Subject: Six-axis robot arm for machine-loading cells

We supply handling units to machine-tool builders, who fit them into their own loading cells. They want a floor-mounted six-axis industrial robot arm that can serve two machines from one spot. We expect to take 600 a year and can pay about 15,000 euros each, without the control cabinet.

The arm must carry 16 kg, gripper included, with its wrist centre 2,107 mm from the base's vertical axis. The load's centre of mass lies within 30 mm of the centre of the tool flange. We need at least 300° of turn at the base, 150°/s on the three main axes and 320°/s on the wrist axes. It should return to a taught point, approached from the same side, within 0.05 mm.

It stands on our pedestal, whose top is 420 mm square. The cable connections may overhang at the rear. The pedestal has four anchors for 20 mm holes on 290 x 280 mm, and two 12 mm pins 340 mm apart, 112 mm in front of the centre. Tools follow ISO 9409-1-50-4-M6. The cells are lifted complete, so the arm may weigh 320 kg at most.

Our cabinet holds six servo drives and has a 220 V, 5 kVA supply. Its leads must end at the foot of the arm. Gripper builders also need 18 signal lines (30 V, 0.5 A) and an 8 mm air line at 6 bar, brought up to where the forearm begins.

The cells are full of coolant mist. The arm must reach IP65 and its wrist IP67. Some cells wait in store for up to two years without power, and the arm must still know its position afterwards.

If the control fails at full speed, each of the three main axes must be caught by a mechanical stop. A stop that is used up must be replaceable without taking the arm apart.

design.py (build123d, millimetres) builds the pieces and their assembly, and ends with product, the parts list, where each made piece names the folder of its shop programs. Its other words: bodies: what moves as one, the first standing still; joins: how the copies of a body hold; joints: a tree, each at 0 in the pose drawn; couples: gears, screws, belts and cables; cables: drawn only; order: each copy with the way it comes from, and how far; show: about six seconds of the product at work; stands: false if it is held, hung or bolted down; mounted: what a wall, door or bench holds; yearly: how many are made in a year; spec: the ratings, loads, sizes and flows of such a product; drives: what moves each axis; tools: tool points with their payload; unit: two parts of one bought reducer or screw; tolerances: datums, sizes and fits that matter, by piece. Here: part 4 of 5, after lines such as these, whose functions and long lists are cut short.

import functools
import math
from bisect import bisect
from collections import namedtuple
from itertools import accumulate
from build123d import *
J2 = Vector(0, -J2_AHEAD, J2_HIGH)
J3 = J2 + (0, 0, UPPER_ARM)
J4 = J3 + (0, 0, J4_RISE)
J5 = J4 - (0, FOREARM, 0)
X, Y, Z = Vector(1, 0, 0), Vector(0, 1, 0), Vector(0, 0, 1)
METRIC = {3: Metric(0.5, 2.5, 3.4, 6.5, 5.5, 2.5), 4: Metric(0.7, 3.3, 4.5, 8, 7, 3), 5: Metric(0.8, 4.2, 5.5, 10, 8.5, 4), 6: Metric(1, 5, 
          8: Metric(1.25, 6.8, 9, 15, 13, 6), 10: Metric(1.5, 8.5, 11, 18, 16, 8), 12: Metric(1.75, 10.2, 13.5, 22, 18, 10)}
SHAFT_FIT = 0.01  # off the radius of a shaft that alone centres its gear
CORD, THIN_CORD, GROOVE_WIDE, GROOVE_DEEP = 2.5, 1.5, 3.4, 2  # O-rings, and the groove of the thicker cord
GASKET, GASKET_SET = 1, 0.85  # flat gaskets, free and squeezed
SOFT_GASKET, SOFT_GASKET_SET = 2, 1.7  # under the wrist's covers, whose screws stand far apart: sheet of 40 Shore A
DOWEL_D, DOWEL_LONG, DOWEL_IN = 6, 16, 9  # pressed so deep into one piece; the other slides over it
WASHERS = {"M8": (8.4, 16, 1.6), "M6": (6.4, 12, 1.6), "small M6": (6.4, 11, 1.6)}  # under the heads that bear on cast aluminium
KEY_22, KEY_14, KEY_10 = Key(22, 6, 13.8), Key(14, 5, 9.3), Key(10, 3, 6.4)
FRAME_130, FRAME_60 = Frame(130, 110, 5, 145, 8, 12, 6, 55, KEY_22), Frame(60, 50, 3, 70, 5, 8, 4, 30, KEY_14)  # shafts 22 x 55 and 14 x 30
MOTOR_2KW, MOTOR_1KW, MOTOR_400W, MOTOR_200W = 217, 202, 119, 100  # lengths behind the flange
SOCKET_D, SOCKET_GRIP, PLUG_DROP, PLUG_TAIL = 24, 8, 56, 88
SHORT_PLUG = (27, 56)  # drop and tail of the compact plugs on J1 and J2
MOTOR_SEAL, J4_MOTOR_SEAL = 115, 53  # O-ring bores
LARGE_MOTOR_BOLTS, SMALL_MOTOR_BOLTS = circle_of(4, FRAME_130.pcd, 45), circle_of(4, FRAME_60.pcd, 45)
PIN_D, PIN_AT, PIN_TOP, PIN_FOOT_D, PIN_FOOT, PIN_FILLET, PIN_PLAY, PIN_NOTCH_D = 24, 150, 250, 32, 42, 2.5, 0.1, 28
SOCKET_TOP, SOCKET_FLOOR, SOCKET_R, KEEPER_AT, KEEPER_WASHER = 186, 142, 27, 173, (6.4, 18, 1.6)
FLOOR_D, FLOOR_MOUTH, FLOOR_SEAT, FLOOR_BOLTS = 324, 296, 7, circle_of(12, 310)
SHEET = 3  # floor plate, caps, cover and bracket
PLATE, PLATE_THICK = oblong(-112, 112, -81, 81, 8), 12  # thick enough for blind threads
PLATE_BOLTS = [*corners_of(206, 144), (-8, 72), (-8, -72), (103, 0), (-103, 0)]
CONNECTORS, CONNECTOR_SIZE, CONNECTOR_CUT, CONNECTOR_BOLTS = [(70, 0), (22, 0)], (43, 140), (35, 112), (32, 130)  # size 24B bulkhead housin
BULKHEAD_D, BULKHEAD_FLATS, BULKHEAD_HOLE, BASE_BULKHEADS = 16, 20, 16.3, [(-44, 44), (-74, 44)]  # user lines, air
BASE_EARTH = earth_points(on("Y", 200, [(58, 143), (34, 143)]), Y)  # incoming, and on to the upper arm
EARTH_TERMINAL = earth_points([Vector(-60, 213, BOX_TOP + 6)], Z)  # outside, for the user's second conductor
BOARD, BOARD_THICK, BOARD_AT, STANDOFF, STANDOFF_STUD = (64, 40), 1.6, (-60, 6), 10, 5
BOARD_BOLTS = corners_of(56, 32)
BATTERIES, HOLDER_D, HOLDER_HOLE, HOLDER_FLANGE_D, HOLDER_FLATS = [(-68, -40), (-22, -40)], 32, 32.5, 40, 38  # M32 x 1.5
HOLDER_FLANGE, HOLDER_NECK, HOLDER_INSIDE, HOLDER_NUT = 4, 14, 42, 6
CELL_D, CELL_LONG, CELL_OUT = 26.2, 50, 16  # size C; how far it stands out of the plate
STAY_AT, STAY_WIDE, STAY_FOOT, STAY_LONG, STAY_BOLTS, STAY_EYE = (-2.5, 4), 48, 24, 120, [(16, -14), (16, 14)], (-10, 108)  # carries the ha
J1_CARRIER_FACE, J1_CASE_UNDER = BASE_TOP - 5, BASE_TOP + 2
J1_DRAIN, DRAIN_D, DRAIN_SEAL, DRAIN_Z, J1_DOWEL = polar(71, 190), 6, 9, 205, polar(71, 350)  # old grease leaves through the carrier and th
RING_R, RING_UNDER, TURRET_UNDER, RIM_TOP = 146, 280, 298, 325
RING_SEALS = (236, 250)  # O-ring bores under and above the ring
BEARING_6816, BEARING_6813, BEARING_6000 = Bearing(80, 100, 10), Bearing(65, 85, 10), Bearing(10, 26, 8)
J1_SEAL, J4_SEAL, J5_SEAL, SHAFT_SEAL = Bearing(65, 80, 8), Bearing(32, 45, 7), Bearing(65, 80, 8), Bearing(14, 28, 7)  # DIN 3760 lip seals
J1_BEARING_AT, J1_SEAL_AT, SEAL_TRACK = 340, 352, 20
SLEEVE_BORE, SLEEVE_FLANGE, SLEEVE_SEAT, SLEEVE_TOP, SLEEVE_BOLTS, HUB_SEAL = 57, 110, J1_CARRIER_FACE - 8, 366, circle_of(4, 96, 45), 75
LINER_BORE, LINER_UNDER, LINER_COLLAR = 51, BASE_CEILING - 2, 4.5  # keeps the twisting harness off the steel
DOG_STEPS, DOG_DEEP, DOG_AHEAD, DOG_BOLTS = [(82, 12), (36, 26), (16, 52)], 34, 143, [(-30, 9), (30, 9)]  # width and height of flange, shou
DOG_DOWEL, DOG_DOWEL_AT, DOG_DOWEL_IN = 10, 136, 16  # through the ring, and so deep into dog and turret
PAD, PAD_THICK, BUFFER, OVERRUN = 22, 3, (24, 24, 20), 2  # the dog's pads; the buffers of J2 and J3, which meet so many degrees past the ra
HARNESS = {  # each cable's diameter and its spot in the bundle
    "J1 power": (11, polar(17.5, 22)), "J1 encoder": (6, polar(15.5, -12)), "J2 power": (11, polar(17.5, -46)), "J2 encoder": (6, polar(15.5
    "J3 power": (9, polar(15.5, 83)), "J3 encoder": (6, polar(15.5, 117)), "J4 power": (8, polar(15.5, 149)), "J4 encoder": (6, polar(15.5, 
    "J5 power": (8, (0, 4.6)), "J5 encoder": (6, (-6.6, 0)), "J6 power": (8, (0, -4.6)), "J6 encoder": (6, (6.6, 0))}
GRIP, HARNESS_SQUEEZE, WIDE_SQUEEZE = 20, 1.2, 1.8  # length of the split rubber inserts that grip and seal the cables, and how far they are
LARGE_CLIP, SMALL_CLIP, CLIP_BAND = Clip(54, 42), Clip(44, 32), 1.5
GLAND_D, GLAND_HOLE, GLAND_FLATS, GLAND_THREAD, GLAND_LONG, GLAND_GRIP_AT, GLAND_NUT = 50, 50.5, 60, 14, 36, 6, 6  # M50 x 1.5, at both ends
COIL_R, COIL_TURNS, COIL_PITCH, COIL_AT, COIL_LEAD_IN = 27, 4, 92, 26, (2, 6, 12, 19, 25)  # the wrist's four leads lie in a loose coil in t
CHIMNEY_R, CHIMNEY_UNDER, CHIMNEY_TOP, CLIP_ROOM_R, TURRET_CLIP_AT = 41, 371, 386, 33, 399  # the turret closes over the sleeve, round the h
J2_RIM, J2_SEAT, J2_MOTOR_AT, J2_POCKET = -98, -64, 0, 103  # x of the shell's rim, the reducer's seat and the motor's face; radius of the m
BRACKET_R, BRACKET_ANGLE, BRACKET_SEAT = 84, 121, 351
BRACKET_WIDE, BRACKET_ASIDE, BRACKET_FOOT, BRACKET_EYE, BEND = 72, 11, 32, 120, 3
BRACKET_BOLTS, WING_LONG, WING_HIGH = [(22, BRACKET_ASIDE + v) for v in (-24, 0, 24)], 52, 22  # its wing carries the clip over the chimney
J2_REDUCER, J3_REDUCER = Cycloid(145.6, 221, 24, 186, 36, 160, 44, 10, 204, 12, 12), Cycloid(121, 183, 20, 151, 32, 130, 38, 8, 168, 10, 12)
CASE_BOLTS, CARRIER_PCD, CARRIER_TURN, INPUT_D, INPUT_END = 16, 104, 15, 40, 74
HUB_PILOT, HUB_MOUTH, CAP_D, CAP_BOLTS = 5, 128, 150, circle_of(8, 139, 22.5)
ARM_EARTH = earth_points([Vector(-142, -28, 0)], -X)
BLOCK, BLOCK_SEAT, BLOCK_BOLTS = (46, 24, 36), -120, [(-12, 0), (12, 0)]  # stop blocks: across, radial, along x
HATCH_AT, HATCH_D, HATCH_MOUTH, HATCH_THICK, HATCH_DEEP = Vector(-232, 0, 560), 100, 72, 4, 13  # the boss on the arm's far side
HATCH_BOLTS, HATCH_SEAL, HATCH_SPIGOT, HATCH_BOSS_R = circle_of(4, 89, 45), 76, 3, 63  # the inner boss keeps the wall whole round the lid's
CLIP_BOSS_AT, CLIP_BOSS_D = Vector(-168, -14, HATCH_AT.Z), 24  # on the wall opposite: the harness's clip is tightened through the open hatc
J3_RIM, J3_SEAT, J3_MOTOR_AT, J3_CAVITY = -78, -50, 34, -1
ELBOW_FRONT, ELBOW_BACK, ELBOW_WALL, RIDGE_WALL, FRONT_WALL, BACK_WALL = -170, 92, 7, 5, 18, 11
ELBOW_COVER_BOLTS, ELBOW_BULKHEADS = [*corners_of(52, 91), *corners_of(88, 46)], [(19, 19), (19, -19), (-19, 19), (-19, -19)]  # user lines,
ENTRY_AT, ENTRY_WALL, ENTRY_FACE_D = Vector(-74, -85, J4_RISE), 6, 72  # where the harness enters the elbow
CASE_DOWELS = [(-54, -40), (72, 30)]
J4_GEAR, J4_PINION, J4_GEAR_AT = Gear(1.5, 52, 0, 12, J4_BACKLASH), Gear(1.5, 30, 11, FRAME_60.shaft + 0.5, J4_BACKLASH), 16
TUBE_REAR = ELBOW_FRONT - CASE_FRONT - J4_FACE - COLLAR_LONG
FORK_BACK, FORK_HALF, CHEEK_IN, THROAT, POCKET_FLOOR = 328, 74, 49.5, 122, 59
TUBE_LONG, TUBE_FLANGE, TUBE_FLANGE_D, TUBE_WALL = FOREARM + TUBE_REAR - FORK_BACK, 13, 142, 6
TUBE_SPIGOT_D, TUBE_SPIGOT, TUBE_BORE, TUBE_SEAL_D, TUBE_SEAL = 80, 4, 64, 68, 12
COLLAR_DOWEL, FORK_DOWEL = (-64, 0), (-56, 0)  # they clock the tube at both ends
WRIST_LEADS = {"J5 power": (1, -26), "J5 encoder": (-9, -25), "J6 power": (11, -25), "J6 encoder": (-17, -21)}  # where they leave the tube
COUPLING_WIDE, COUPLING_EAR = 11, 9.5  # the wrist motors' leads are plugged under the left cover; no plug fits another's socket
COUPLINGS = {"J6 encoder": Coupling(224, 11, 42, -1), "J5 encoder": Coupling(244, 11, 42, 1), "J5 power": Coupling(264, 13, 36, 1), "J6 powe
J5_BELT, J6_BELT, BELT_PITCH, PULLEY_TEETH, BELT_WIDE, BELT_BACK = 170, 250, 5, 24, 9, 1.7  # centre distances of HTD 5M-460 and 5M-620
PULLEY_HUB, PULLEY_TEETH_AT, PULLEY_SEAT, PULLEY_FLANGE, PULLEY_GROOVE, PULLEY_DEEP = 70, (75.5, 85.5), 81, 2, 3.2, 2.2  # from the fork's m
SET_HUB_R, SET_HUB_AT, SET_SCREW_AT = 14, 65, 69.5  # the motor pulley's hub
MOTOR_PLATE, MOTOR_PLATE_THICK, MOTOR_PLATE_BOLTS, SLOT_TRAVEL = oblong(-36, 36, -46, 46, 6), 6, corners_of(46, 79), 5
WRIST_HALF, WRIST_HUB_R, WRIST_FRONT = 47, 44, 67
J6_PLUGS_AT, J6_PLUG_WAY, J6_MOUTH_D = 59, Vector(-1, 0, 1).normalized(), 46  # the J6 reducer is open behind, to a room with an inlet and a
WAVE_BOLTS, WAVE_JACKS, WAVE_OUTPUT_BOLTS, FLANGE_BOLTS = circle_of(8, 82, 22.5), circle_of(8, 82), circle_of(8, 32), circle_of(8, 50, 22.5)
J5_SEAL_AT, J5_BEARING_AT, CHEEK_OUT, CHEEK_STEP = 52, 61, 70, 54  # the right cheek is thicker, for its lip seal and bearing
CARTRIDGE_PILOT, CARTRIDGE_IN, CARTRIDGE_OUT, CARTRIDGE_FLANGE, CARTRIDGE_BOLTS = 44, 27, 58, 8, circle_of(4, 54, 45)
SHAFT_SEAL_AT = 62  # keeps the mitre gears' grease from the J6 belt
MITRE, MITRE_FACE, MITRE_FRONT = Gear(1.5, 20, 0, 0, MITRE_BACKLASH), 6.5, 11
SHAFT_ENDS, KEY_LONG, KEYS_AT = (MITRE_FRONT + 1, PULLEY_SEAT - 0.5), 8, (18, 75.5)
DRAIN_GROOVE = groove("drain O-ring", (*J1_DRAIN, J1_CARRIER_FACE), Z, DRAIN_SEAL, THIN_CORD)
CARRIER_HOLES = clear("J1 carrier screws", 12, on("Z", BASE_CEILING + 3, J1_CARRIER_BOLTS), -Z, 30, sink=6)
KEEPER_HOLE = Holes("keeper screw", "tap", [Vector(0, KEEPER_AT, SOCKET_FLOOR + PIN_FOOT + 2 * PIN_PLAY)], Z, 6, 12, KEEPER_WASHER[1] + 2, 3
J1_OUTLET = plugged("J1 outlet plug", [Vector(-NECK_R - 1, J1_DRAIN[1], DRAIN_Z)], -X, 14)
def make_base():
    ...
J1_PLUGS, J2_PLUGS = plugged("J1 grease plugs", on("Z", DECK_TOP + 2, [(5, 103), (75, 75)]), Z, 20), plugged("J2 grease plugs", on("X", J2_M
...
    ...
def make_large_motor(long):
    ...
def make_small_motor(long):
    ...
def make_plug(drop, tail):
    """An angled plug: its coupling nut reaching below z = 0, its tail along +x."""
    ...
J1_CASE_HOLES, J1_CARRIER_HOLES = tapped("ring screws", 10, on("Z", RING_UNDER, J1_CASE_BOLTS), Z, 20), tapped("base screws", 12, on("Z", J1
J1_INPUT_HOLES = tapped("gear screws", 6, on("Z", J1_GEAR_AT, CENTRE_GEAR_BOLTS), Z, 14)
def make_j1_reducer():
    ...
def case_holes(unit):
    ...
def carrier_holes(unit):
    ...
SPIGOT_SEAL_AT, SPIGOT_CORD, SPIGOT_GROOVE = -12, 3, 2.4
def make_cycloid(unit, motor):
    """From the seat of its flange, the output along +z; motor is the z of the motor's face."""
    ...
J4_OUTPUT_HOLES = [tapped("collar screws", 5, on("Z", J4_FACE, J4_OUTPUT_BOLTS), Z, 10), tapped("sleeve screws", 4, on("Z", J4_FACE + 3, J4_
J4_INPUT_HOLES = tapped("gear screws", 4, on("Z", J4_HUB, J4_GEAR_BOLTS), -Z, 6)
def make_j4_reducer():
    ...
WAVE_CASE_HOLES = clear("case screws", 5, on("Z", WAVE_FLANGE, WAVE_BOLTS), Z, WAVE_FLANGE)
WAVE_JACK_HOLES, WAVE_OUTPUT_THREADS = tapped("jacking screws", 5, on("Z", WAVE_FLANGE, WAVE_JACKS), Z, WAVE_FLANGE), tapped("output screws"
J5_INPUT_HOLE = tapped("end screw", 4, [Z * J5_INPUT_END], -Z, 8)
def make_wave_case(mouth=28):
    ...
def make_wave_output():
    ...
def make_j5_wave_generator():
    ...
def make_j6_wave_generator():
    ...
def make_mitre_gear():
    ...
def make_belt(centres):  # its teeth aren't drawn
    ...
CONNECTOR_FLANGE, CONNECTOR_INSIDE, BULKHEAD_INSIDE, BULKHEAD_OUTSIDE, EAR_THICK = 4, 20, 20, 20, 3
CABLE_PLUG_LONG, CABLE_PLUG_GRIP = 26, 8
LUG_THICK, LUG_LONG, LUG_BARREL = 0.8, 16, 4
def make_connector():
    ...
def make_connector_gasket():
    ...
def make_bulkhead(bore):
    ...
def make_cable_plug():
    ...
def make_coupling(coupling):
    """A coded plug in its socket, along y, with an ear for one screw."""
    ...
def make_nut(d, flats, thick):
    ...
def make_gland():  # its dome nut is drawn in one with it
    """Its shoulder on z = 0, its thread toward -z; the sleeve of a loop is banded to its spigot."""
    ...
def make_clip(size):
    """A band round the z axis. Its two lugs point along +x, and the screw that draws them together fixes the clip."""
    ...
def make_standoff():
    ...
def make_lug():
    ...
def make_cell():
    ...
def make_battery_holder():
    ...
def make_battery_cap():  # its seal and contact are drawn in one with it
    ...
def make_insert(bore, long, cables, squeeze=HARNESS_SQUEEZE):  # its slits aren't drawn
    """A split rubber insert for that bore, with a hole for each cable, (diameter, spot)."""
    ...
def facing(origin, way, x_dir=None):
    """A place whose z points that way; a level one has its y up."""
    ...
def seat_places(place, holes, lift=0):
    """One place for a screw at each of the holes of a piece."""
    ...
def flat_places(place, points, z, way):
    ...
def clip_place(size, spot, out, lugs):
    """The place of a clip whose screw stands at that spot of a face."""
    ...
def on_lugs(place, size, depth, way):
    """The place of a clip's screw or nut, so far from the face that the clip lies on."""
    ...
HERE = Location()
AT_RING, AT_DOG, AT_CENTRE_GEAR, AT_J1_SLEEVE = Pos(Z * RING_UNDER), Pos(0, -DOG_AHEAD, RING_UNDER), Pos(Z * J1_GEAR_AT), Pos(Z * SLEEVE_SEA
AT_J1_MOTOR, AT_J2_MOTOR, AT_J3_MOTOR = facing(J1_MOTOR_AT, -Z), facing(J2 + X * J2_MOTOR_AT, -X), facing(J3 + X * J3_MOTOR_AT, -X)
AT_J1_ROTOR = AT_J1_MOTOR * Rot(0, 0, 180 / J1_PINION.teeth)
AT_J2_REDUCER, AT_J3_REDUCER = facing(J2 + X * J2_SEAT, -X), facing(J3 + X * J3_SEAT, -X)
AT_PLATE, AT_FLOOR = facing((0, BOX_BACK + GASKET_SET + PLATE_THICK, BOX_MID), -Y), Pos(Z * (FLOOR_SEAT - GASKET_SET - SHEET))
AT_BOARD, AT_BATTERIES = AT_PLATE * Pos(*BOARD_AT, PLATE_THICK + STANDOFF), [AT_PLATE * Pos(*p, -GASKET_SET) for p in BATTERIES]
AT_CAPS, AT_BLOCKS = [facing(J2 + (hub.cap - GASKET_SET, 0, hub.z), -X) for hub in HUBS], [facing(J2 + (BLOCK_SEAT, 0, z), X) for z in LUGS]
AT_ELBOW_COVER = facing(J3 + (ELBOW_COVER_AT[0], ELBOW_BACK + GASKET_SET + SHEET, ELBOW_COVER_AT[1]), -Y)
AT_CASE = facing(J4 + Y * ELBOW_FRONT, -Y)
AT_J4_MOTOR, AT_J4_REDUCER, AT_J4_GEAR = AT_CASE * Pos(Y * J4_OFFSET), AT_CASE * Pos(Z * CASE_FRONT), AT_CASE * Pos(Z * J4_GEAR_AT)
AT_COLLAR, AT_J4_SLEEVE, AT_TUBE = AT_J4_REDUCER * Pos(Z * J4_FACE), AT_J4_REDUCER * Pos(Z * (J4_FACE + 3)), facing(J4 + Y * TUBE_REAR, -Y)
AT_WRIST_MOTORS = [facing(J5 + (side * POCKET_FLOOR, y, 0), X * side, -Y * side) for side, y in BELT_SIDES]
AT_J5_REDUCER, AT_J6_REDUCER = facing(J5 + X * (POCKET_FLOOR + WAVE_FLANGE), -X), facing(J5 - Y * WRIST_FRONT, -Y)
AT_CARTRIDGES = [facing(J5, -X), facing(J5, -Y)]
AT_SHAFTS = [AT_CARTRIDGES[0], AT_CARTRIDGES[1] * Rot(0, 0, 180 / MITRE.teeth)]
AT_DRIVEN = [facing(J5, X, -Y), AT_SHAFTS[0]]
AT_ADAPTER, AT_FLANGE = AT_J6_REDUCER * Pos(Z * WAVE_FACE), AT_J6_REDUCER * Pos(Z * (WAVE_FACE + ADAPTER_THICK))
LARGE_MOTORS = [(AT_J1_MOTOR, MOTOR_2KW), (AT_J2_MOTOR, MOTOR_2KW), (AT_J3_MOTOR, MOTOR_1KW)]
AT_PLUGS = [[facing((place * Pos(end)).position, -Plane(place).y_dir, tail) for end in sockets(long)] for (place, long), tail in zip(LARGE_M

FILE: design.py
AT_PADS = [AT_DOG * facing((side * DOG_POST / 2, DOG_AHEAD - PIN_AT + 1, PAD / 2 - DOG_HIGH), X * side) for side in (1, -1)]
AT_BUFFERS = [place * facing((side * BLOCK[0] / 2, 0, BLOCK[2] - BUFFER[1] / 2), X * side) for place in AT_BLOCKS for side in (1, -1)]
AT_DOWELS = [*(AT_CASE * Pos(*p) for p in CASE_DOWELS), Pos(*J1_DOWEL, J1_CARRIER_FACE), AT_TUBE * Pos(*COLLAR_DOWEL), AT_TUBE * facing((*FORK_DOWEL, TUBE_LONG), -Z)]
AT_STAY, AT_HATCH, AT_TUBE_SEAL = AT_PLATE * Pos(*STAY_AT, PLATE_THICK) * Rot(0, 0, 180), facing(J2 + HATCH_AT, -X), AT_TUBE * Pos(TUBE_SEAL_SEAT.at)
AT_CLIPS = [AT_STAY * clip_place(LARGE_CLIP, (0, *STAY_EYE), -X, -Y), BRACKET_PLACE * clip_place(LARGE_CLIP, (LARGE_CLIP.reach - BRACKET_R, SHEET - WING_OUT, WING_AT), Y, X)]
AT_ARM_CLIP = clip_place(SMALL_CLIP, J2 + CLIP_BOSS_AT, -X, -Y)
AT_GLANDS = [BRACKET_PLACE * facing((SHEET, BRACKET_ASIDE, BRACKET_EYE), X), *(place * Pos(Z * (SHEET + GASKET_SET)) for place in AT_CAPS), facing(J3 + ENTRY_AT - X * GASKET_SET, -X)]
AT_GLAND_NUTS = [place * facing(-Z * wall, -Z) for place, wall in zip(AT_GLANDS, (SHEET, SHEET + GASKET_SET, SHEET + GASKET_SET, ENTRY_WALL + GASKET_SET))]
AT_COUPLINGS = {name: facing(J5 + (POCKET_FLOOR, coupling.y, 0), X) for name, coupling in COUPLINGS.items()}
AT_CONNECTORS = [AT_PLATE * Pos(*p, -GASKET_SET) for p in CONNECTORS]
AT_BULKHEADS = [place * Pos(*p, -GASKET_SET) for place, spots in ((AT_PLATE, BASE_BULKHEADS), (AT_ELBOW_COVER, ELBOW_BULKHEADS)) for p in spots]
AT_LOCK_NUTS = [place * Pos(Z * (GASKET_SET + (PLATE_THICK if k < len(BASE_BULKHEADS) else SHEET))) for k, place in enumerate(AT_BULKHEADS)]
AT_CABLE_PLUGS = [*(AT_BULKHEADS[k] * Pos(Z * BULKHEAD_INSIDE) for k in (2, 4, 5)), *(AT_BULKHEADS[k] * facing(-Z * BULKHEAD_OUTSIDE, -Z) for k in (4, 5))]
SEAL_SUNK, GASKET_SUNK = GROOVE_DEEP / 2, (GASKET - GASKET_SET) / 2
J1_WASHER, J4_WASHER, SHAFT_WASHER, PLATE_WASHER = (9, 28, 3), (5.5, 18, 2), (4.3, 12, 1.6), (5.3, 10, 1)
SEAL_RACE = (BEARING_6000.bore, SHAFT_SEAL.bore, PULLEY_HUB - CARTRIDGE_OUT)  # hardened and ground, for the shaft seal
EARTH_WASHER = (6.4, 11, 0.7)  # its teeth aren't drawn
AT_LUGS = [facing(BASE_EARTH.spots[0], Y, X), facing(BASE_EARTH.spots[1], Y, -X), facing(J2 + ARM_EARTH.spots[0], -X, Z)]
AT_EARTH_WASHERS = [*(place * Pos(Z * LUG_THICK) for place in AT_LUGS), *seat_places(HERE, EARTH_TERMINAL)]
AT_J1_WASHER = AT_J1_ROTOR * Pos(Z * (FRAME_130.shaft + 0.5))
AT_J4_WASHER = AT_J4_MOTOR * Pos(Z * J4_PINION.z1)
AT_MOTOR_PULLEYS = [place * Pos(Z * (PULLEY_HUB - POCKET_FLOOR)) for place in AT_WRIST_MOTORS]
AT_SHAFT_WASHERS = [*(place * Pos(Z * PULLEY_SEAT) for place in (AT_DRIVEN[0], *AT_SHAFTS)), *(place * facing(Z * MITRE_FRONT, -Z) for place in AT_SHAFTS)]
AT_PLATE_WASHERS = [at for place in AT_WRIST_MOTORS for at in flat_places(place, MOTOR_PLATE_BOLTS, MOTOR_PLATE_THICK, Z)]


def through(body_name, place, z0, z1):
    """Two points of a straight run along the z of a place."""
    return [(body_name, (place * Pos(Z * z)).position, Plane(place).z_dir * math.copysign(1, z1 - z0)) for z in (z0, z1)]


# The harness's way: body, point, direction
# It is clipped to the connector plate and next over the turret's chimney: the loop in the base and the run up the sleeve lie free, and share J1's twist at under 180 degrees a metre.
# The loops outside J2 and J3 are clamped in a gland at each end, and are laid untwisted at the middle of their axis's range.
# The wrist's leads lie free for over a metre, from the elbow's gland to the seal in the tube: their coil opens and closes with J4, and they too twist by under 180 degrees a metre.
INWARD, OUTWARD, SEAL_LONG = (GLAND_LONG, 4 - GLAND_THREAD), (4 - GLAND_THREAD, GLAND_LONG), TURRET_CLIP_AT + GRIP / 2 - CHIMNEY_UNDER
IN_BASE = [*through("base", AT_CLIPS[0], GRIP / 2, -GRIP / 2), ("base", Vector(122, -20, 55), -Y), ("base", Vector(0, -132, 52), -X), ("base", Vector(-126, -26, 54), Y),
           ("base", Vector(-52, 36, 82), Vector(0.8, -0.15, 0.55)), ("base", Z * (LINER_UNDER - 5), Z)]
TO_TURRET = [*IN_BASE, *through("turret", Pos(Z * CHIMNEY_UNDER), 0, SEAL_LONG)]
J2_LOOP = [("turret", Vector(-194, 157, 432), Vector(-1, -0.1, -0.2)), ("turret", Vector(-315, 70, 440), Vector(-0.6, -1, 0.3)), ("turret", Vector(-368, -60, 480), Vector(0, -1, 0.3))]
TO_LOOP = [*TO_TURRET, *through("turret", AT_GLANDS[0], *OUTWARD)]
INTO_ARM = [*TO_LOOP, *J2_LOOP, *through("upper arm", AT_GLANDS[1], *INWARD)]
UP_THE_ARM = [*INTO_ARM, *(("upper arm", J2 + (x, 0, z), Vector(lean, 0, 1), flat) for x, z, lean, flat in ((-172, 52, -0.1, 1), (-191, 190, -0.1, 1))), *through("upper arm", AT_ARM_CLIP, GRIP / 2, -GRIP / 2),
              *(("upper arm", J2 + (x, 0, z), Vector(lean, 0, 1), flat) for x, z, lean, flat in ((-178, 690, 0.17, 0.9), (-154, 788, 0.15, 0.65))), *through("upper arm", AT_GLANDS[2], *OUTWARD)]
J3_LOOP = [("elbow", J3 + (-328, 89, 4), Vector(-0.1, 1, 0.25)), ("elbow", J3 + (-321, 164, 109), Vector(0, -0.1, 1)), ("elbow", J3 + (-307, 49, 199), Vector(0, -1, -0.1)), ("elbow", J3 + (-215, -78, 148), Vector(1, -0.25, -0.2))]
INTO_ELBOW = [*UP_THE_ARM, *J3_LOOP, *through("elbow", AT_GLANDS[3], *INWARD)]


def wrist_coil():
    """Quarter turns of a helix that opens out from the tube's axis."""
    radii, points = [0, *COIL_LEAD_IN, *[COIL_R] * 4 * COIL_TURNS], []
    for k in range(4 * COIL_TURNS + 1):
        before, r, after = radii[k:k + 3]
        place = Plane(AT_TUBE * Rot(0, 0, 90 * k + 180))
        points.append(("forearm", place.from_local_coords((r, 0, COIL_AT + COIL_PITCH * k / 4)), place.from_local_coords((2 * (after - before), math.tau * r, COIL_PITCH)) - place.origin))
    return points


INTO_TUBE = [*INTO_ELBOW, ("elbow", J4 + Y * (ELBOW_FRONT + 25), -Y), ("elbow", J4 + Y * (ELBOW_FRONT + 5), -Y), ("forearm", J4 + Y * (TUBE_REAR - 8), -Y), *wrist_coil()]


def untwisted(way):
    """The bundle's own x at each point of a way that starts upright."""
    across, before, out = X, Z, []
    for _, _, heading, *_ in way:
        if before.cross(heading).length > 1e-6:
            across = across.rotate(Axis((0, 0, 0), before.cross(heading)), before.get_angle(heading))
        before = heading
        out.append(across)
    return out


BUNDLE = [Plane(point, across, heading) for (_, point, heading, *_), across in zip(INTO_TUBE, untwisted(IN_BASE[::-1])[::-1] + untwisted(INTO_TUBE[len(IN_BASE):]))]


def in_grip(place, z=0):
    """The place of an insert in a clip or gland, turned as the bundle lies there."""
    middle = (place * Pos(Z * z)).position
    near = min(BUNDLE, key=lambda plane: (plane.origin - middle).length)
    return Plane(middle, near.x_dir, near.z_dir).location


def from_cable(name):
    """The cables listed before that one have left the bundle."""
    return list(HARNESS.values())[list(HARNESS).index(name):]


# Each set of screws: standard, size, length, places, and the washer under each head. The plugs' taper isn't drawn
# Cap screws are of class 12.9. In iron and steel they are tightened to its torque; on or in aluminium only to 5.5 N m (M5), 9 (M6) and 20 (M8), which is 6.5, 9 and 15 kN.
Screws = namedtuple("Screws", "standard size long places washer", defaults=(None,))
CAP, BUTTON, GRUB, PLUG = "ISO4762", "ISO7380", "ISO4026", "DIN906"
SCREWS = {
    "Floor screw": Screws(BUTTON, 5, 10, flat_places(AT_FLOOR, FLOOR_BOLTS, 0, -Z)),
    "Plate screw": Screws(CAP, 5, 20, flat_places(AT_PLATE, PLATE_BOLTS, 0, -Z)),
    "Connector screw": Screws(CAP, 4, 10, flat_places(AT_PLATE, CONNECTOR_SPOTS, -CONNECTOR_FLANGE - GASKET_SET, -Z)),
    "Board screw": Screws(CAP, 3, 6, flat_places(AT_BOARD, BOARD_BOLTS, BOARD_THICK, Z)),
    "Earth screw": Screws(CAP, 6, 12, [place * Pos(Z * EARTH_WASHER[2]) for place in AT_EARTH_WASHERS]),
    "Keeper screw, thread lock": Screws(CAP, 6, 12, seat_places(HERE, KEEPER_HOLE, KEEPER_WASHER[2])),
    "Stay screw": Screws(CAP, 5, 10, flat_places(AT_STAY, STAY_BOLTS, SHEET, Z)),
    "Clip screw, thread lock": Screws(CAP, 6, 16, [on_lugs(place, LARGE_CLIP, -SHEET, -Y) for place in AT_CLIPS]),
    "Arm clip screw, thread lock": Screws(CAP, 6, 12, [on_lugs(AT_ARM_CLIP, SMALL_CLIP, 2 * CLIP_BAND, Y)]),
    "Hatch screw": Screws(BUTTON, 5, 10, flat_places(AT_HATCH, HATCH_BOLTS, HATCH_THICK, Z)),
    "Coupling screw, thread lock": Screws(CAP, 3, 10, [place * Pos(COUPLING_EAR, 0, EAR_THICK) for place in AT_COUPLINGS.values()]),
    "J1 sleeve screw": Screws(CAP, 4, 16, flat_places(AT_J1_SLEEVE, SLEEVE_BOLTS, SLEEVE_THICK, Z)),
    "J1 carrier screw": Screws(CAP, 12, 45, seat_places(HERE, CARRIER_HOLES)),
    "J1 case screw": Screws(CAP, 10, 25, seat_places(AT_RING, RING_HOLES[0])),
    "Turret screw": Screws(CAP, 8, 25, seat_places(AT_RING, RING_HOLES[1])),
    "Stop dog screw": Screws(CAP, 10, 25, seat_places(AT_DOG, DOG_HOLES[0])),
    "Centre gear screw, thread lock": Screws(CAP, 6, 20, seat_places(AT_CENTRE_GEAR, CENTRE_GEAR_HOLES)),
    "J1 pinion screw, thread lock": Screws(BUTTON, 8, 20, [AT_J1_WASHER * Pos(Z * J1_WASHER[2])]),
    "Large motor screw": Screws(CAP, 8, 25, [at for place, _ in LARGE_MOTORS for at in flat_places(place, LARGE_MOTOR_BOLTS, -FRAME_130.flange, -Z)]),
    "Input gear screw, thread lock": Screws(CAP, 8, 35, [place * Pos(Z * INPUT_END) for place in (AT_J2_MOTOR, AT_J3_MOTOR)]),
    "Bracket screw, thread lock": Screws(CAP, 5, 8, flat_places(BRACKET_PLACE, BRACKET_BOLTS, SHEET, Z)),
    "Grease plug": Screws(PLUG, 8, 8, [*seat_places(HERE, J1_PLUGS, -3), *seat_places(HERE, J2_PLUGS), *seat_places(Pos(J3), J3_PLUGS), *seat_places(AT_CASE, J4_PLUG), *seat_places(Pos(J2), HUB_PLUGS),
                                       *seat_places(HERE, SUMP_PLUG, -1), *seat_places(HERE, J1_OUTLET, -2.5), *seat_places(AT_CASE, J4_OUTLET, -2), *(at for holes in WRIST_PLUGS for at in seat_places(Pos(J5), holes, -2))]),
    "Large plug": Screws(PLUG, 10, 8, [*(at for holes in HUB_OUTLETS for at in seat_places(Pos(J2), holes, -2)), *seat_places(Pos(J3), ACCESS_PLUGS, -0.5)]),
    "J2 case screw": Screws(CAP, 10, 40, seat_places(AT_J2_REDUCER, case_holes(J2_REDUCER))),
    "J2 carrier screw": Screws(CAP, 12, 45, seat_places(Pos(J2), HUB_HOLES[0])),
    "J3 carrier screw": Screws(CAP, 10, 40, seat_places(Pos(J2), HUB_HOLES[1])),
    "Stop block screw": Screws(CAP, 10, 40, [at for place in AT_BLOCKS for at in seat_places(place, BLOCK_HOLES)]),
    "Cap screw": Screws(BUTTON, 5, 10, [at for place in AT_CAPS for at in flat_places(place, CAP_BOLTS, SHEET, Z)]),
    "J3 case screw": Screws(CAP, 8, 35, seat_places(AT_J3_REDUCER, case_holes(J3_REDUCER))),
    "Elbow cover screw": Screws(CAP, 4, 10, flat_places(AT_ELBOW_COVER, ELBOW_COVER_BOLTS, 0, -Z)),
    "Gear case screw, thread lock": Screws(CAP, 8, 35, seat_places(AT_CASE, CASE_MOUNT), "M8"),

    "Small motor screw": Screws(CAP, 5, 16, [at for place in (AT_J4_MOTOR, *AT_WRIST_MOTORS) for at in flat_places(place, SMALL_MOTOR_BOLTS, -FRAME_60.flange, -Z)]),
    "Liner screw, thread lock": Screws(CAP, 3, 10, seat_places(AT_CASE, J4_LINER_HOLES)),
    "J4 pinion screw, thread lock": Screws(BUTTON, 5, 12, [AT_J4_WASHER * Pos(Z * J4_WASHER[2])]),
    "Pulley set screw, thread lock": Screws(GRUB, 4, 6, [at for place in AT_MOTOR_PULLEYS for at in seat_places(place, SET_SCREW, KEY_14.shaft / 2 - SHAFT_FIT + 6 - SET_HUB_R)]),
    "J4 gear screw, thread lock": Screws(CAP, 4, 12, seat_places(AT_J4_GEAR, J4_GEAR_HOLES)),
    "J4 case screw": Screws(CAP, 5, 45, seat_places(AT_J4_REDUCER, BLUE_RING_HOLES)),  # set with thread sealant: the upper two holes open into the pinion's grease
    "J4 output screw": Screws(CAP, 5, 20, seat_places(AT_COLLAR, COLLAR_HOLES[0])),
    "J4 sleeve screw": Screws(CAP, 4, 10, seat_places(AT_J4_SLEEVE, J4_SLEEVE_HOLES)),  # set with thread sealant: their holes open into the reducer's grease
    "Tube screw": Screws(CAP, 6, 30, seat_places(AT_TUBE, TUBE_REAR_HOLES), "M6"),
    "Fork screw": Screws(CAP, 8, 30, seat_places(AT_TUBE, TUBE_FRONT_HOLES), "M8"),
    "Motor plate screw": Screws(CAP, 5, 16, [place * Pos(Z * PLATE_WASHER[2]) for place in AT_PLATE_WASHERS]),
    "Side cover screw": Screws(CAP, 4, 12, [at for side in (1, -1) for at in seat_places(Pos(J5), cover_holes(side))]),  # tightened to 1.5 N m, with thread lock
    "J5 case screw, thread lock": Screws(CAP, 5, 16, flat_places(AT_J5_REDUCER, WAVE_BOLTS, 0, -Z)),
    "J5 output screw": Screws(CAP, 6, 20, seat_places(Pos(J5), J5_OUTPUT_HOLES), "small M6"),
    "Cartridge screw": Screws(CAP, 4, 16, [at for place in AT_CARTRIDGES for at in seat_places(place, CARTRIDGE_HOLES)]),
    "Shaft screw, thread lock": Screws(BUTTON, 4, 8, [place * Pos(Z * SHAFT_WASHER[2]) for place in AT_SHAFT_WASHERS]),
    "J6 case screw": Screws(CAP, 5, 18, seat_places(AT_J6_REDUCER, WAVE_CASE_HOLES)),
    "J6 output screw, thread lock": Screws(CAP, 6, 16, seat_places(AT_ADAPTER, ADAPTER_HOLES[0])),
    "Flange screw": Screws(CAP, 4, 12, seat_places(AT_FLANGE, TOOL_FLANGE_HOLES[0])),
}


def screws(name):
    s = SCREWS[name]
    return [place * Pos(Z * (WASHERS[s.washer][2] if s.washer else 0)) * make_screw(*s[:3]) for place in s.places]


def washers(name):
    return spread(SCREWS[name].places, make_ring(*WASHERS[SCREWS[name].washer]))


def spread(places, piece):
    return [place * piece for place in places]


if __name__ == "__main__":
    j1_case, j1_carrier, j1_input = make_j1_reducer()
    j2_case, j2_carrier, j2_input = make_cycloid(J2_REDUCER, J2_SEAT - J2_MOTOR_AT)
    j3_case, j3_carrier, j3_input = make_cycloid(J3_REDUCER, J3_SEAT - J3_MOTOR_AT)
    j4_case, j4_output, j4_input = make_j4_reducer()
    gear_inner, gear_outer = make_bearing(BEARING_6816)
    wrist_inner, wrist_outer = make_bearing(BEARING_6813)
    shaft_inner, shaft_outer = make_bearing(BEARING_6000)
    shaft_bearings = [place * Pos(Z * z) for place in AT_CARTRIDGES for z in (CARTRIDGE_IN, OUTER_SHOULDER)]
    belt_at = PULLEY_TEETH_AT[0] + 0.5
    assembly = Compound(children=[
        HERE * make_base(),  # Base-1
        AT_FLOOR * make_floor_plate(),  # Floor plate-1
        AT_FLOOR * Pos(Z * (SHEET - GASKET_SUNK)) * make_floor_gasket(),  # Floor gasket-1
        AT_PLATE * make_connector_plate(),  # Connector plate-1
        AT_PLATE * Pos(Z * (PLATE_THICK - GASKET_SUNK)) * make_plate_gasket(),  # Plate gasket-1
        AT_CONNECTORS[0] * make_connector(),  # Power connector-1
        AT_CONNECTORS[1] * make_connector(),  # Encoder connector-1
        *spread([place * Pos(Z * -GASKET_SUNK) for place in AT_CONNECTORS], make_connector_gasket()),  # Connector gasket
        *spread([place * Pos(Z * -GASKET_SUNK) for place in AT_BULKHEADS], make_ring(BULKHEAD_D, BULKHEAD_FLATS, GASKET)),  # Sealing ring
        *spread(AT_BULKHEADS[:4:2], make_bulkhead(4)),  # User socket
        *spread(AT_BULKHEADS[1:4:2], make_bulkhead(HARNESS["air"][0])),  # Air union
        AT_BULKHEADS[4] * make_bulkhead(0),  # Power feed through-1
        AT_BULKHEADS[5] * make_bulkhead(0),  # Encoder feed through-1
        *spread(AT_CABLE_PLUGS, make_cable_plug()),  # Cable plug
        *spread(AT_LOCK_NUTS, make_nut(BULKHEAD_D, BULKHEAD_FLATS, 5)),  # Lock nut
        AT_STAY * make_harness_stay(),  # Harness stay-1
        *spread(AT_CLIPS, make_clip(LARGE_CLIP)),  # Harness clip
        *spread([on_lugs(place, LARGE_CLIP, 2 * CLIP_BAND, Y) for place in AT_CLIPS], make_nut(6, 10, 5.2)),  # Clip nut
        in_grip(AT_CLIPS[0]) * make_insert(LARGE_CLIP.bore, GRIP, from_cable("J1 power")),  # Base insert-1
        *spread([AT_PLATE * Pos(*p, PLATE_THICK) for p in around([BOARD_AT], BOARD_BOLTS)], make_standoff()),  # Standoff
        *spread(AT_LUGS, make_lug()),  # Earth lug
        *spread(AT_EARTH_WASHERS, make_ring(*EARTH_WASHER)),  # Earth washer
        AT_BOARD * make_battery_board(),  # Battery board-1
        *spread(AT_BATTERIES, make_battery_holder()),  # Battery holder
        *spread([place * Pos(Z * -GASKET_SUNK) for place in AT_BATTERIES], make_ring(HOLDER_D, HOLDER_FLANGE_D, GASKET)),  # Holder sealing ring
        *spread([place * Pos(Z * (GASKET_SET + PLATE_THICK)) for place in AT_BATTERIES], make_nut(HOLDER_D, HOLDER_FLATS, HOLDER_NUT)),  # Holder nut
        *spread([place * Pos(Z * -CELL_OUT) for place in AT_BATTERIES], make_cell()),  # Encoder battery
        *spread(AT_BATTERIES, make_battery_cap()),  # Battery cap
        AT_J1_SLEEVE * make_j1_sleeve(),  # J1 sleeve-1
        Pos(Z * LINER_UNDER) * make_j1_liner(),  # J1 liner-1
        Pos(0, PIN_AT, SOCKET_FLOOR) * make_stop_pin(),  # Stop pin-1
        Pos(KEEPER_HOLE.spots[0]) * make_ring(*KEEPER_WASHER),  # Keeper washer-1
        Pos(DRAIN_GROOVE.at - Z * DRAIN_GROOVE.depth / 2) * make_o_ring(DRAIN_SEAL, THIN_CORD),  # Drain O ring-1
        in_grip(Pos(Z * CHIMNEY_UNDER), SEAL_LONG / 2) * make_insert(LARGE_CLIP.bore, SEAL_LONG, from_cable("J1 power")),  # Harness seal-1
        *spread([Pos(Z * (J1_CARRIER_FACE + SEAL_SUNK - 0.1)), *(facing(J2 + (hub.inner - HUB_PILOT - SEAL_SUNK, 0, hub.z), X) for hub in HUBS)], make_o_ring(HUB_SEAL)),  # Carrier O ring
        HERE * j1_carrier,  # J1 reducer carrier-1
        HERE * j1_case,  # J1 reducer case-1
        HERE * j1_input,  # J1 reducer input-1
        AT_RING * make_turret_ring(),  # Turret ring-1
        Pos(Z * (RING_UNDER + SEAL_SUNK)) * make_o_ring(RING_SEALS[0]),  # Lower ring O ring-1
        Pos(Z * (TURRET_UNDER - SEAL_SUNK)) * make_o_ring(RING_SEALS[1]),  # Upper ring O ring-1
        AT_CENTRE_GEAR * make_j1_centre_gear(),  # J1 centre gear-1
        Pos(Z * J1_BEARING_AT) * gear_inner,  # Centre gear bearing inner ring-1
        Pos(Z * J1_BEARING_AT) * gear_outer,  # Centre gear bearing outer ring-1
        Pos(Z * J1_SEAL_AT) * make_lip_seal(J1_SEAL),  # J1 lip seal-1
        HERE * make_turret(),  # Turret-1
        AT_DOG * make_stop_dog(),  # Stop dog-1
        Pos(0, -DOG_DOWEL_AT, RING_UNDER - DOG_DOWEL_IN) * make_dowel(DOG_DOWEL, RING_THICK + 2 * DOG_DOWEL_IN),  # Dog dowel-1
        *spread(AT_PADS, make_stop_pad()),  # Stop pad
        BRACKET_PLACE * make_harness_bracket(),  # Harness bracket-1
        *spread(AT_GLANDS, make_gland()),  # Harness gland
        *spread(AT_GLAND_NUTS, make_nut(GLAND_D, GLAND_FLATS, GLAND_NUT)),  # Gland nut
        *spread([place * Pos(Z * (GASKET_SUNK - GASKET)) for place in AT_GLANDS[1:]], make_ring(GLAND_D, GLAND_FLATS, GASKET)),  # Gland sealing ring
        *spread([in_grip(place, GLAND_GRIP_AT + GRIP / 2) for place in AT_GLANDS[:2]], make_insert(SMALL_CLIP.bore, GRIP, from_cable("earth"))),  # J2 insert
        *spread([AT_J1_MOTOR, AT_J2_MOTOR], make_large_motor(MOTOR_2KW)),  # Motor 2 kW
        *spread([AT_J1_ROTOR, AT_J2_MOTOR], make_rotor(FRAME_130, MOTOR_2KW)),  # Rotor 2 kW
        *spread([place * Pos(Z * SEAL_SUNK) for place, _ in LARGE_MOTORS], make_o_ring(MOTOR_SEAL)),  # Motor O ring
        *spread(AT_PLUGS[0] + AT_PLUGS[1], make_plug(*SHORT_PLUG)),  # Short motor plug
        AT_J1_ROTOR * make_j1_pinion(),  # J1 pinion-1
        AT_J1_WASHER * make_ring(*J1_WASHER),  # J1 pinion washer-1
        AT_J2_REDUCER * j2_case,  # J2 reducer case-1
        AT_J2_REDUCER * j2_carrier,  # J2 reducer carrier-1
        AT_J2_REDUCER * j2_input,  # J2 reducer input-1
        AT_J2_REDUCER * Pos(Z * SPIGOT_SEAL_AT) * make_o_ring(J2_REDUCER.spigot_d - 5, SPIGOT_CORD),  # J2 O ring-1
        Pos(J2) * make_upper_arm(),  # Upper arm-1
        *spread(AT_BLOCKS, make_stop_block()),  # Stop block
        *spread(AT_BUFFERS, make_stop_buffer()),  # Stop buffer
        *spread(AT_CAPS, make_hub_cap()),  # Hub cap
        *spread([place * Pos(Z * (GASKET_SUNK - GASKET)) for place in AT_CAPS], make_cap_gasket()),  # Cap gasket
        AT_HATCH * make_arm_hatch(),  # Arm hatch-1
        AT_HATCH * Pos(Z * HATCH_GROOVE.depth / 2) * make_o_ring(HATCH_SEAL, THIN_CORD),  # Hatch O ring-1
        AT_ARM_CLIP * make_clip(SMALL_CLIP),  # Arm clip-1
        *spread([in_grip(AT_ARM_CLIP), *(in_grip(place, GLAND_GRIP_AT + GRIP / 2) for place in AT_GLANDS[2:])], make_insert(SMALL_CLIP.bore, GRIP, from_cable("J3 power"))),  # J3 insert
        AT_J3_REDUCER * j3_case,  # J3 reducer case-1
        AT_J3_REDUCER * j3_carrier,  # J3 reducer carrier-1
        AT_J3_REDUCER * j3_input,  # J3 reducer input-1
        AT_J3_REDUCER * Pos(Z * SPIGOT_SEAL_AT) * make_o_ring(J3_REDUCER.spigot_d - 5, SPIGOT_CORD),  # J3 O ring-1
        Pos(J3) * make_elbow_housing(),  # Elbow housing-1
        AT_J3_MOTOR * make_large_motor(MOTOR_1KW),  # J3 motor-1
        AT_J3_MOTOR * make_rotor(FRAME_130, MOTOR_1KW),  # J3 rotor-1
        *spread(AT_PLUGS[2], make_plug(PLUG_DROP, PLUG_TAIL)),  # Elbow plug
        AT_ELBOW_COVER * make_elbow_cover(),  # Elbow cover-1
        AT_ELBOW_COVER * Pos(Z * (SHEET - GASKET_SUNK)) * make_elbow_gasket(),  # Elbow gasket-1
        *spread([place * Pos(-Z * DOWEL_IN) for place in AT_DOWELS], make_dowel()),  # Dowel
        AT_CASE * make_j4_gear_case(),  # J4 gear case-1
        AT_CASE * facing(Z * J4_SEAL.wide, -Z) * make_lip_seal(J4_SEAL),  # J4 lip seal-1
        AT_CASE * make_j4_liner(),  # J4 liner-1
        AT_J4_MOTOR * Pos(Z * J4_MOTOR_GROOVE.depth / 2) * make_o_ring(J4_MOTOR_SEAL, THIN_CORD),  # J4 motor O ring-1
        *spread([AT_J4_MOTOR, AT_WRIST_MOTORS[0]], make_small_motor(MOTOR_400W)),  # Motor 400 W
        *spread([AT_J4_MOTOR, AT_WRIST_MOTORS[0]], make_rotor(FRAME_60, MOTOR_400W)),  # Rotor 400 W
        AT_J4_MOTOR * make_j4_pinion(),  # J4 pinion-1
        AT_J4_WASHER * make_ring(*J4_WASHER),  # J4 pinion washer-1
        AT_J4_GEAR * make_j4_gear(),  # J4 gear-1
        AT_J4_REDUCER * j4_case,  # J4 reducer case-1
        AT_J4_REDUCER * j4_output,  # J4 reducer output-1
        AT_J4_REDUCER * j4_input,  # J4 wave generator-1
        AT_J4_REDUCER * make_j4_ring(),  # J4 ring-1
        AT_COLLAR * make_forearm_collar(),  # Forearm collar-1
        AT_J4_SLEEVE * make_j4_sleeve(),  # J4 sleeve-1
        AT_TUBE * make_forearm_tube(),  # Forearm tube-1
        AT_TUBE_SEAL * Pos(-Z * TUBE_SEAL / 2) * make_insert(TUBE_SEAL_D, TUBE_SEAL, [(HARNESS[name][0], spot) for name, spot in WRIST_LEADS.items()], WIDE_SQUEEZE),  # Wrist harness seal-1
        Pos(J5) * make_wrist_fork(),  # Wrist fork-1
        AT_CARTRIDGES[0] * Pos(Z * J5_SEAL_AT) * make_lip_seal(J5_SEAL),  # J5 lip seal-1
        AT_COUPLINGS["J5 power"] * make_coupling(COUPLINGS["J5 power"]),  # J5 power coupling-1
        AT_COUPLINGS["J6 power"] * make_coupling(COUPLINGS["J6 power"]),  # J6 power coupling-1
        AT_COUPLINGS["J5 encoder"] * make_coupling(COUPLINGS["J5 encoder"]),  # J5 encoder coupling-1
        AT_COUPLINGS["J6 encoder"] * make_coupling(COUPLINGS["J6 encoder"]),  # J6 encoder coupling-1
        Pos(J5) * make_left_cover(),  # Left cover-1
        Pos(J5) * make_right_cover(),  # Right cover-1
        *spread([facing(J5 + X * (side * (FORK_HALF + SOFT_GASKET_SET / 2) - SOFT_GASKET / 2), X) for side in (1, -1)], make_side_gasket()),  # Side gasket
        *spread(AT_WRIST_MOTORS, make_motor_plate()),  # Motor plate
        *spread(AT_PLATE_WASHERS, make_ring(*PLATE_WASHER)),  # Motor plate washer
        AT_WRIST_MOTORS[1] * make_small_motor(MOTOR_200W),  # J6 motor-1
        AT_WRIST_MOTORS[1] * make_rotor(FRAME_60, MOTOR_200W),  # J6 rotor-1
        *spread(AT_MOTOR_PULLEYS, make_motor_pulley()),  # Motor pulley
        *spread([place * Pos(Z * PULLEY_HUB) for place in AT_DRIVEN], make_driven_pulley()),  # Driven pulley
        facing(J5 + X * belt_at, X) * make_belt(J5_BELT),  # J5 belt-1
        facing(J5 - X * belt_at, -X, Y) * make_belt(J6_BELT),  # J6 belt-1
        *spread(AT_SHAFT_WASHERS, make_ring(*SHAFT_WASHER)),  # Shaft washer
        AT_J5_REDUCER * make_wave_case(),  # J5 reducer case-1
        AT_J5_REDUCER * make_wave_output(),  # J5 reducer output-1
        AT_J5_REDUCER * make_j5_wave_generator(),  # J5 wave generator-1
        Pos(J5) * make_wrist_body(),  # Wrist body-1
        AT_CARTRIDGES[0] * Pos(Z * J5_BEARING_AT) * wrist_inner,  # Wrist bearing inner ring-1
        AT_CARTRIDGES[0] * Pos(Z * J5_BEARING_AT) * wrist_outer,  # Wrist bearing outer ring-1
        AT_CARTRIDGES[0] * make_cross_cartridge(),  # Cross cartridge-1
        AT_CARTRIDGES[1] * make_bearing_cartridge(),  # Bearing cartridge-1
        AT_CARTRIDGES[0] * Pos(Z * SHAFT_SEAL_AT) * make_lip_seal(SHAFT_SEAL),  # Shaft lip seal-1
        AT_CARTRIDGES[0] * Pos(Z * CARTRIDGE_OUT) * make_ring(*SEAL_RACE),  # Seal race-1
        *spread(shaft_bearings, shaft_inner),  # Shaft bearing inner ring
        *spread(shaft_bearings, shaft_outer),  # Shaft bearing outer ring
        *spread(AT_SHAFTS, make_bevel_shaft()),  # Bevel shaft
        *spread([place * Pos(KEY_FLOOR, 0, z) for place in AT_SHAFTS for z in KEYS_AT], make_key()),  # Key
        *spread(AT_SHAFTS, make_mitre_gear()),  # Mitre gear
        AT_J6_REDUCER * make_wave_case(J6_MOUTH_D),  # J6 reducer case-1
        AT_J6_REDUCER * make_wave_output(),  # J6 reducer output-1
        AT_SHAFTS[1] * Pos(Z * WRIST_FRONT) * make_j6_wave_generator(),  # J6 wave generator-1
        AT_ADAPTER * make_flange_adapter(),  # Flange adapter-1
        AT_FLANGE * make_tool_flange(),  # Tool flange-1
        *screws("Floor screw"),  # Floor screw
        *screws("Plate screw"),  # Plate screw
        *screws("Connector screw"),  # Connector screw
        *screws("Board screw"),  # Board screw
        *screws("Earth screw"),  # Earth screw
        *screws("J1 sleeve screw"),  # J1 sleeve screw
        *screws("J1 carrier screw"),  # J1 carrier screw
        *screws("J1 case screw"),  # J1 case screw
        *screws("Turret screw"),  # Turret screw
        *screws("Stop dog screw"),  # Stop dog screw
        *screws("Centre gear screw, thread lock"),  # Centre gear screw, thread lock
        *screws("J1 pinion screw, thread lock"),  # J1 pinion screw, thread lock
        *screws("Large motor screw"),  # Large motor screw
        *screws("Input gear screw, thread lock"),  # Input gear screw, thread lock
        *screws("Bracket screw, thread lock"),  # Bracket screw, thread lock
        *screws("Grease plug"),  # Grease plug
        *screws("J2 case screw"),  # J2 case screw
        *screws("J2 carrier screw"),  # J2 carrier screw
        *screws("J3 carrier screw"),  # J3 carrier screw
        *screws("Stop block screw"),  # Stop block screw
        *screws("Cap screw"),  # Cap screw
        *screws("J3 case screw"),  # J3 case screw
        *screws("Elbow cover screw"),  # Elbow cover screw
        *screws("Gear case screw, thread lock"),  # Gear case screw, thread lock
        *screws("Small motor screw"),  # Small motor screw
        *screws("J4 pinion screw, thread lock"),  # J4 pinion screw, thread lock
        *screws("Pulley set screw, thread lock"),  # Pulley set screw, thread lock
        *screws("J4 gear screw, thread lock"),  # J4 gear screw, thread lock
        *screws("J4 case screw"),  # J4 case screw
        *screws("J4 output screw"),  # J4 output screw
        *screws("J4 sleeve screw"),  # J4 sleeve screw
        *screws("Tube screw"),  # Tube screw
        *screws("Fork screw"),  # Fork screw
        *screws("Motor plate screw"),  # Motor plate screw
        *screws("Side cover screw"),  # Side cover screw
        *screws("J5 case screw, thread lock"),  # J5 case screw, thread lock
        *screws("J5 output screw"),  # J5 output screw
        *screws("Cartridge screw"),  # Cartridge screw
        *screws("Shaft screw, thread lock"),  # Shaft screw, thread lock
        *screws("J6 case screw"),  # J6 case screw
        *screws("Flange screw"),  # Flange screw
        *screws("J6 output screw, thread lock"),  # J6 output screw, thread lock
        *screws("Keeper screw, thread lock"),  # Keeper screw, thread lock
        *screws("Liner screw, thread lock"),  # Liner screw, thread lock
        *screws("Stay screw"),  # Stay screw
        *screws("Clip screw, thread lock"),  # Clip screw, thread lock
        *screws("Arm clip screw, thread lock"),  # Arm clip screw, thread lock
        *screws("Hatch screw"),  # Hatch screw
        *screws("Coupling screw, thread lock"),  # Coupling screw, thread lock
        *screws("Large plug"),  # Large plug
        *washers("Gear case screw, thread lock"),  # Gear case washer

        *washers("Tube screw"),  # Tube washer
        *washers("Fork screw"),  # Fork washer
        *washers("J5 output screw"),  # J5 output washer
    ])


# ================================================================ product
WHITE, BLACK, STEEL, DARK, RUBBER = "#eceaf2 paint", "#1c1c1e paint", "steel", "blackened steel", "black rubber"
IRON, CAST_ALUMINIUM, ALUMINIUM, GEAR_STEEL, NBR = "ductile iron", "aluminium A356", "aluminium 6061-T6", "case-hardening steel 16MnCr5", "rubber NBR"
MADE = {  # the iron is EN-GJS-500-7; the foundry ages the A356 to T6, a step that the programs leave out
    "Base": (IRON, WHITE), "Turret": (IRON, WHITE), "Upper arm": (IRON, WHITE), "Elbow housing": (CAST_ALUMINIUM, WHITE), "J4 gear case": (CAST_ALUMINIUM, WHITE), "Forearm tube": (CAST_ALUMINIUM, WHITE),
    "Wrist fork": (CAST_ALUMINIUM, WHITE), "Left cover": (CAST_ALUMINIUM, WHITE), "Right cover": (CAST_ALUMINIUM, WHITE), "Wrist body": (CAST_ALUMINIUM, WHITE),
    "J1 sleeve": ("steel C45", DARK), "Turret ring": ("steel C45", WHITE), "J1 centre gear": (GEAR_STEEL, STEEL), "J1 pinion": (GEAR_STEEL, STEEL), "J4 gear": (GEAR_STEEL, STEEL), "J4 pinion": (GEAR_STEEL, STEEL),
    "J4 ring": (ALUMINIUM, "#1f78d1 paint"), "Forearm collar": (ALUMINIUM, WHITE), "J4 sleeve": ("steel C45", DARK), "Motor pulley": (ALUMINIUM, "aluminium"), "Driven pulley": (ALUMINIUM, "aluminium"),
    "Bearing cartridge": ("steel C45", DARK), "Bevel shaft": ("alloy steel 42CrMo4", STEEL), "Tool flange": ("steel C45", DARK), "Stop dog": ("alloy steel 42CrMo4", WHITE), "Stop block": ("mild steel S235", WHITE),
    "Connector plate": ("aluminium 5052-H32", WHITE), "Floor plate": ("mild steel S235", "zinc steel"), "Harness bracket": ("mild steel S235", "dark grey paint"), "Motor plate": ("mild steel S235", "zinc steel"),
    "Hub cap": ("aluminium 5052-H32", WHITE), "Elbow cover": ("aluminium 5052-H32", WHITE), "Harness stay": ("mild steel S235", "zinc steel"), "J1 liner": ("acetal (POM)", "black plastic"),
    "Stop pin": ("alloy steel 42CrMo4", DARK), "Arm hatch": (ALUMINIUM, WHITE), "Cross cartridge": ("steel C45", DARK), "Flange adapter": ("steel C45", DARK), "J4 liner": ("acetal (POM)", "black plastic"),
    "Plate gasket": (NBR, RUBBER), "Floor gasket": (NBR, RUBBER), "Cap gasket": (NBR, RUBBER), "Elbow gasket": (NBR, RUBBER), "Side gasket": (NBR, RUBBER), "Stop pad": (NBR, RUBBER),
    "Stop buffer": ("TPU", "light grey plastic"), "Battery board": ("FR4", "green plastic"),
}


def threads(*groups):
    return [{"male": False, "d": h.d, "pitch": METRIC[h.d].pitch, "from": spot, "to": spot - h.out * h.depth} for h in groups for spot in h.spots]


def fine_thread(male, d, start, end, pitch=1.5):
    return {"male": male, "d": d, "pitch": pitch, "from": start, "to": end}


def unit(name, parts):
    """The parts of one bought unit: piece -> grams, finish, threads."""
    return {piece: {"bought": name, "material": "steel", "grams": grams, "finish": finish, "threads": tapped_holes} for piece, (grams, finish, tapped_holes) in parts.items()}


def motor(watts, torque, peak, rpm, brake, frame, long, case, rotor):
    name = f"AC servo motor {watts} W 220 V, frame {frame.side}, {torque} N m rated, {peak} N m peak, top speed {rpm} rpm, with oil-sealed shaft, 24 V brake {brake} N m and 23-bit absolute encoder"
    plugs = [fine_thread(True, SOCKET_D, end, end + Y * SOCKET_GRIP) for end in sockets(long)] if frame is FRAME_130 else []
    return unit(name, {case[0]: (case[1], BLACK, plugs), rotor[0]: (rotor[1], STEEL, threads(shaft_hole(frame)))})


def bought(name, material, grams, finish, thread=None):
    return {"bought": name, "material": material, "grams": grams, "finish": finish, **({"threads": [thread]} if thread else {})}


def o_ring(bore, cord=CORD):
    return {"bought": f"ORING {bore}x{cord}", "material": NBR}


PLUG_THREAD, BULKHEAD_THREAD = fine_thread(False, SOCKET_D, Vector(), -Z * SOCKET_GRIP), fine_thread(True, BULKHEAD_D, Vector(), Z * BULKHEAD_INSIDE)
OUTER_THREAD = fine_thread(True, BULKHEAD_D, -Z * 4, -Z * BULKHEAD_OUTSIDE)
BOUGHT = {
    **motor(2000, 9.55, 28.6, 4500, 16, FRAME_130, MOTOR_2KW, ("Motor 2 kW", 8400), ("Rotor 2 kW", 2100)),
    **motor(1200, 5.73, 17.2, 4500, 12, FRAME_130, MOTOR_1KW, ("J3 motor", 6600), ("J3 rotor", 1500)),
    **motor(400, 1.27, 4.46, 6000, 1.5, FRAME_60, MOTOR_400W, ("Motor 400 W", 1250), ("Rotor 400 W", 300)),
    **motor(200, 0.64, 2.24, 6000, 1.5, FRAME_60, MOTOR_200W, ("J6 motor", 950), ("J6 rotor", 220)),
    **unit("hollow cycloidal reducer RV-100C, ratio 36.75, with main bearings and centre gear shaft",
           {"J1 reducer case": (8500, WHITE, threads(J1_CASE_HOLES)), "J1 reducer carrier": (11000, STEEL, threads(J1_CARRIER_HOLES)), "J1 reducer input": (2000, STEEL, threads(J1_INPUT_HOLES))}),
    **unit("cycloidal reducer RV-125N, ratio 145.6, with main bearings and input gear",
           {"J2 reducer case": (5400, DARK, []), "J2 reducer carrier": (8500, DARK, threads(carrier_holes(J2_REDUCER))), "J2 reducer input": (500, STEEL, [])}),
    **unit("cycloidal reducer RV-60N, ratio 121, with main bearings and input gear",
           {"J3 reducer case": (3400, DARK, []), "J3 reducer carrier": (5500, DARK, threads(carrier_holes(J3_REDUCER))), "J3 reducer input": (500, STEEL, [])}),
    **unit("hollow strain wave reducer SHG-32-50, size 32, ratio 50, with crossed roller bearing",
           {"J4 reducer case": (1200, STEEL, []), "J4 reducer output": (1400, STEEL, threads(*J4_OUTPUT_HOLES)), "J4 wave generator": (500, STEEL, threads(J4_INPUT_HOLES))}),
    **unit("strain wave reducer CSG-20-80, size 20, ratio 80, with crossed roller bearing and input shaft, sealed and greased for life",
           {"J5 reducer case": (450, STEEL, threads(WAVE_JACK_HOLES)), "J5 reducer output": (420, STEEL, threads(WAVE_OUTPUT_THREADS)), "J5 wave generator": (180, STEEL, threads(J5_INPUT_HOLE))}),
    **unit("strain wave reducer CSG-20-50, size 20, ratio 50, with crossed roller bearing",
           {"J6 reducer case": (450, WHITE, threads(WAVE_JACK_HOLES)), "J6 reducer output": (400, DARK, threads(WAVE_OUTPUT_THREADS)), "J6 wave generator": (130, STEEL, [])}),
    **unit("ball bearing 6816, 80 x 100 x 10", {"Centre gear bearing inner ring": (60, STEEL, []), "Centre gear bearing outer ring": (90, STEEL, [])}),
    **unit("sealed ball bearing 6813-2RS, 65 x 85 x 10", {"Wrist bearing inner ring": (50, STEEL, []), "Wrist bearing outer ring": (80, STEEL, [])}),
    "Shaft bearing inner ring": {"bought": "BEARING 6000"}, "Shaft bearing outer ring": {"bought": "BEARING 6000"},
    "Mitre gear": bought("hardened mitre bevel gear, module 1.5, 20 teeth, bore 10 with keyway", "steel", 45, DARK),  # a stock gear; its supplier cuts the hub to length and the keyway
    "J5 belt": bought("toothed belt HTD 5M-460, 9 wide", "rubber CR", 16, RUBBER), "J6 belt": bought("toothed belt HTD 5M-620, 9 wide", "rubber CR", 21, RUBBER),
    "J1 lip seal": bought("shaft seal DIN 3760 A 65 x 80 x 8", NBR, 22, RUBBER), "J4 lip seal": bought("shaft seal DIN 3760 A 32 x 45 x 7", NBR, 9, RUBBER),
    "J5 lip seal": bought("shaft seal DIN 3760 AS 65 x 80 x 8", NBR, 22, RUBBER), "Shaft lip seal": bought("shaft seal DIN 3760 A 14 x 28 x 7", NBR, 5, RUBBER), "Seal race": bought("hardened inner ring IR 10 x 14 x 12", "steel", 7, STEEL),
    "Drain O ring": o_ring(DRAIN_SEAL, THIN_CORD), "J4 motor O ring": o_ring(J4_MOTOR_SEAL, THIN_CORD), "Hatch O ring": o_ring(HATCH_SEAL, THIN_CORD),
    "Carrier O ring": o_ring(HUB_SEAL), "Motor O ring": o_ring(MOTOR_SEAL), "Lower ring O ring": o_ring(RING_SEALS[0]), "Upper ring O ring": o_ring(RING_SEALS[1]),
    "J2 O ring": o_ring(J2_REDUCER.spigot_d - 5, SPIGOT_CORD), "J3 O ring": o_ring(J3_REDUCER.spigot_d - 5, SPIGOT_CORD),
    **{name: bought(f"split multi-cable sealing insert, for a bore of {bore} and {count} cables", "rubber EPDM", grams, RUBBER) for name, bore, count, grams in (
        ("Base insert", LARGE_CLIP.bore, 15, 40), ("Harness seal", LARGE_CLIP.bore, 15, 75), ("J2 insert", SMALL_CLIP.bore, 11, 28), ("J3 insert", SMALL_CLIP.bore, 10, 28), ("Wrist harness seal", TUBE_SEAL_D, 4, 50))},
    **{name: bought(f"hose clip DIN 3016, for {size.bore}, band {GRIP} wide", "steel", grams, "zinc steel") for name, size, grams in (("Harness clip", LARGE_CLIP, 60), ("Arm clip", SMALL_CLIP, 50))},
    "Harness gland": bought("cable gland M50 x 1.5 with strain relief, for a multi-cable insert and a protective sleeve", "PA6", 75, "black plastic", fine_thread(True, GLAND_D, Vector(), -Z * GLAND_THREAD)),
    "Gland nut": bought("lock nut M50 x 1.5", "brass", 55, "chrome", fine_thread(False, GLAND_D, Z * GLAND_NUT, Vector())), "Gland sealing ring": bought("flat sealing ring for M50, 50 x 60 x 1", NBR, 1, RUBBER),
    **{name: {**bought(f"keyed feed-through socket M16, {poles}", "brass", 30, "chrome"), "threads": [BULKHEAD_THREAD, OUTER_THREAD]}
       for name, poles in (("Power feed through", "7 poles, 500 V 16 A"), ("Encoder feed through", "8 poles, shielded"))},
    "Cable plug": bought("keyed straight plug M16 with cable clamp", "brass", 25, "chrome", fine_thread(False, BULKHEAD_D, Vector(), -Z * CABLE_PLUG_GRIP)),  # each has the contacts of its socket
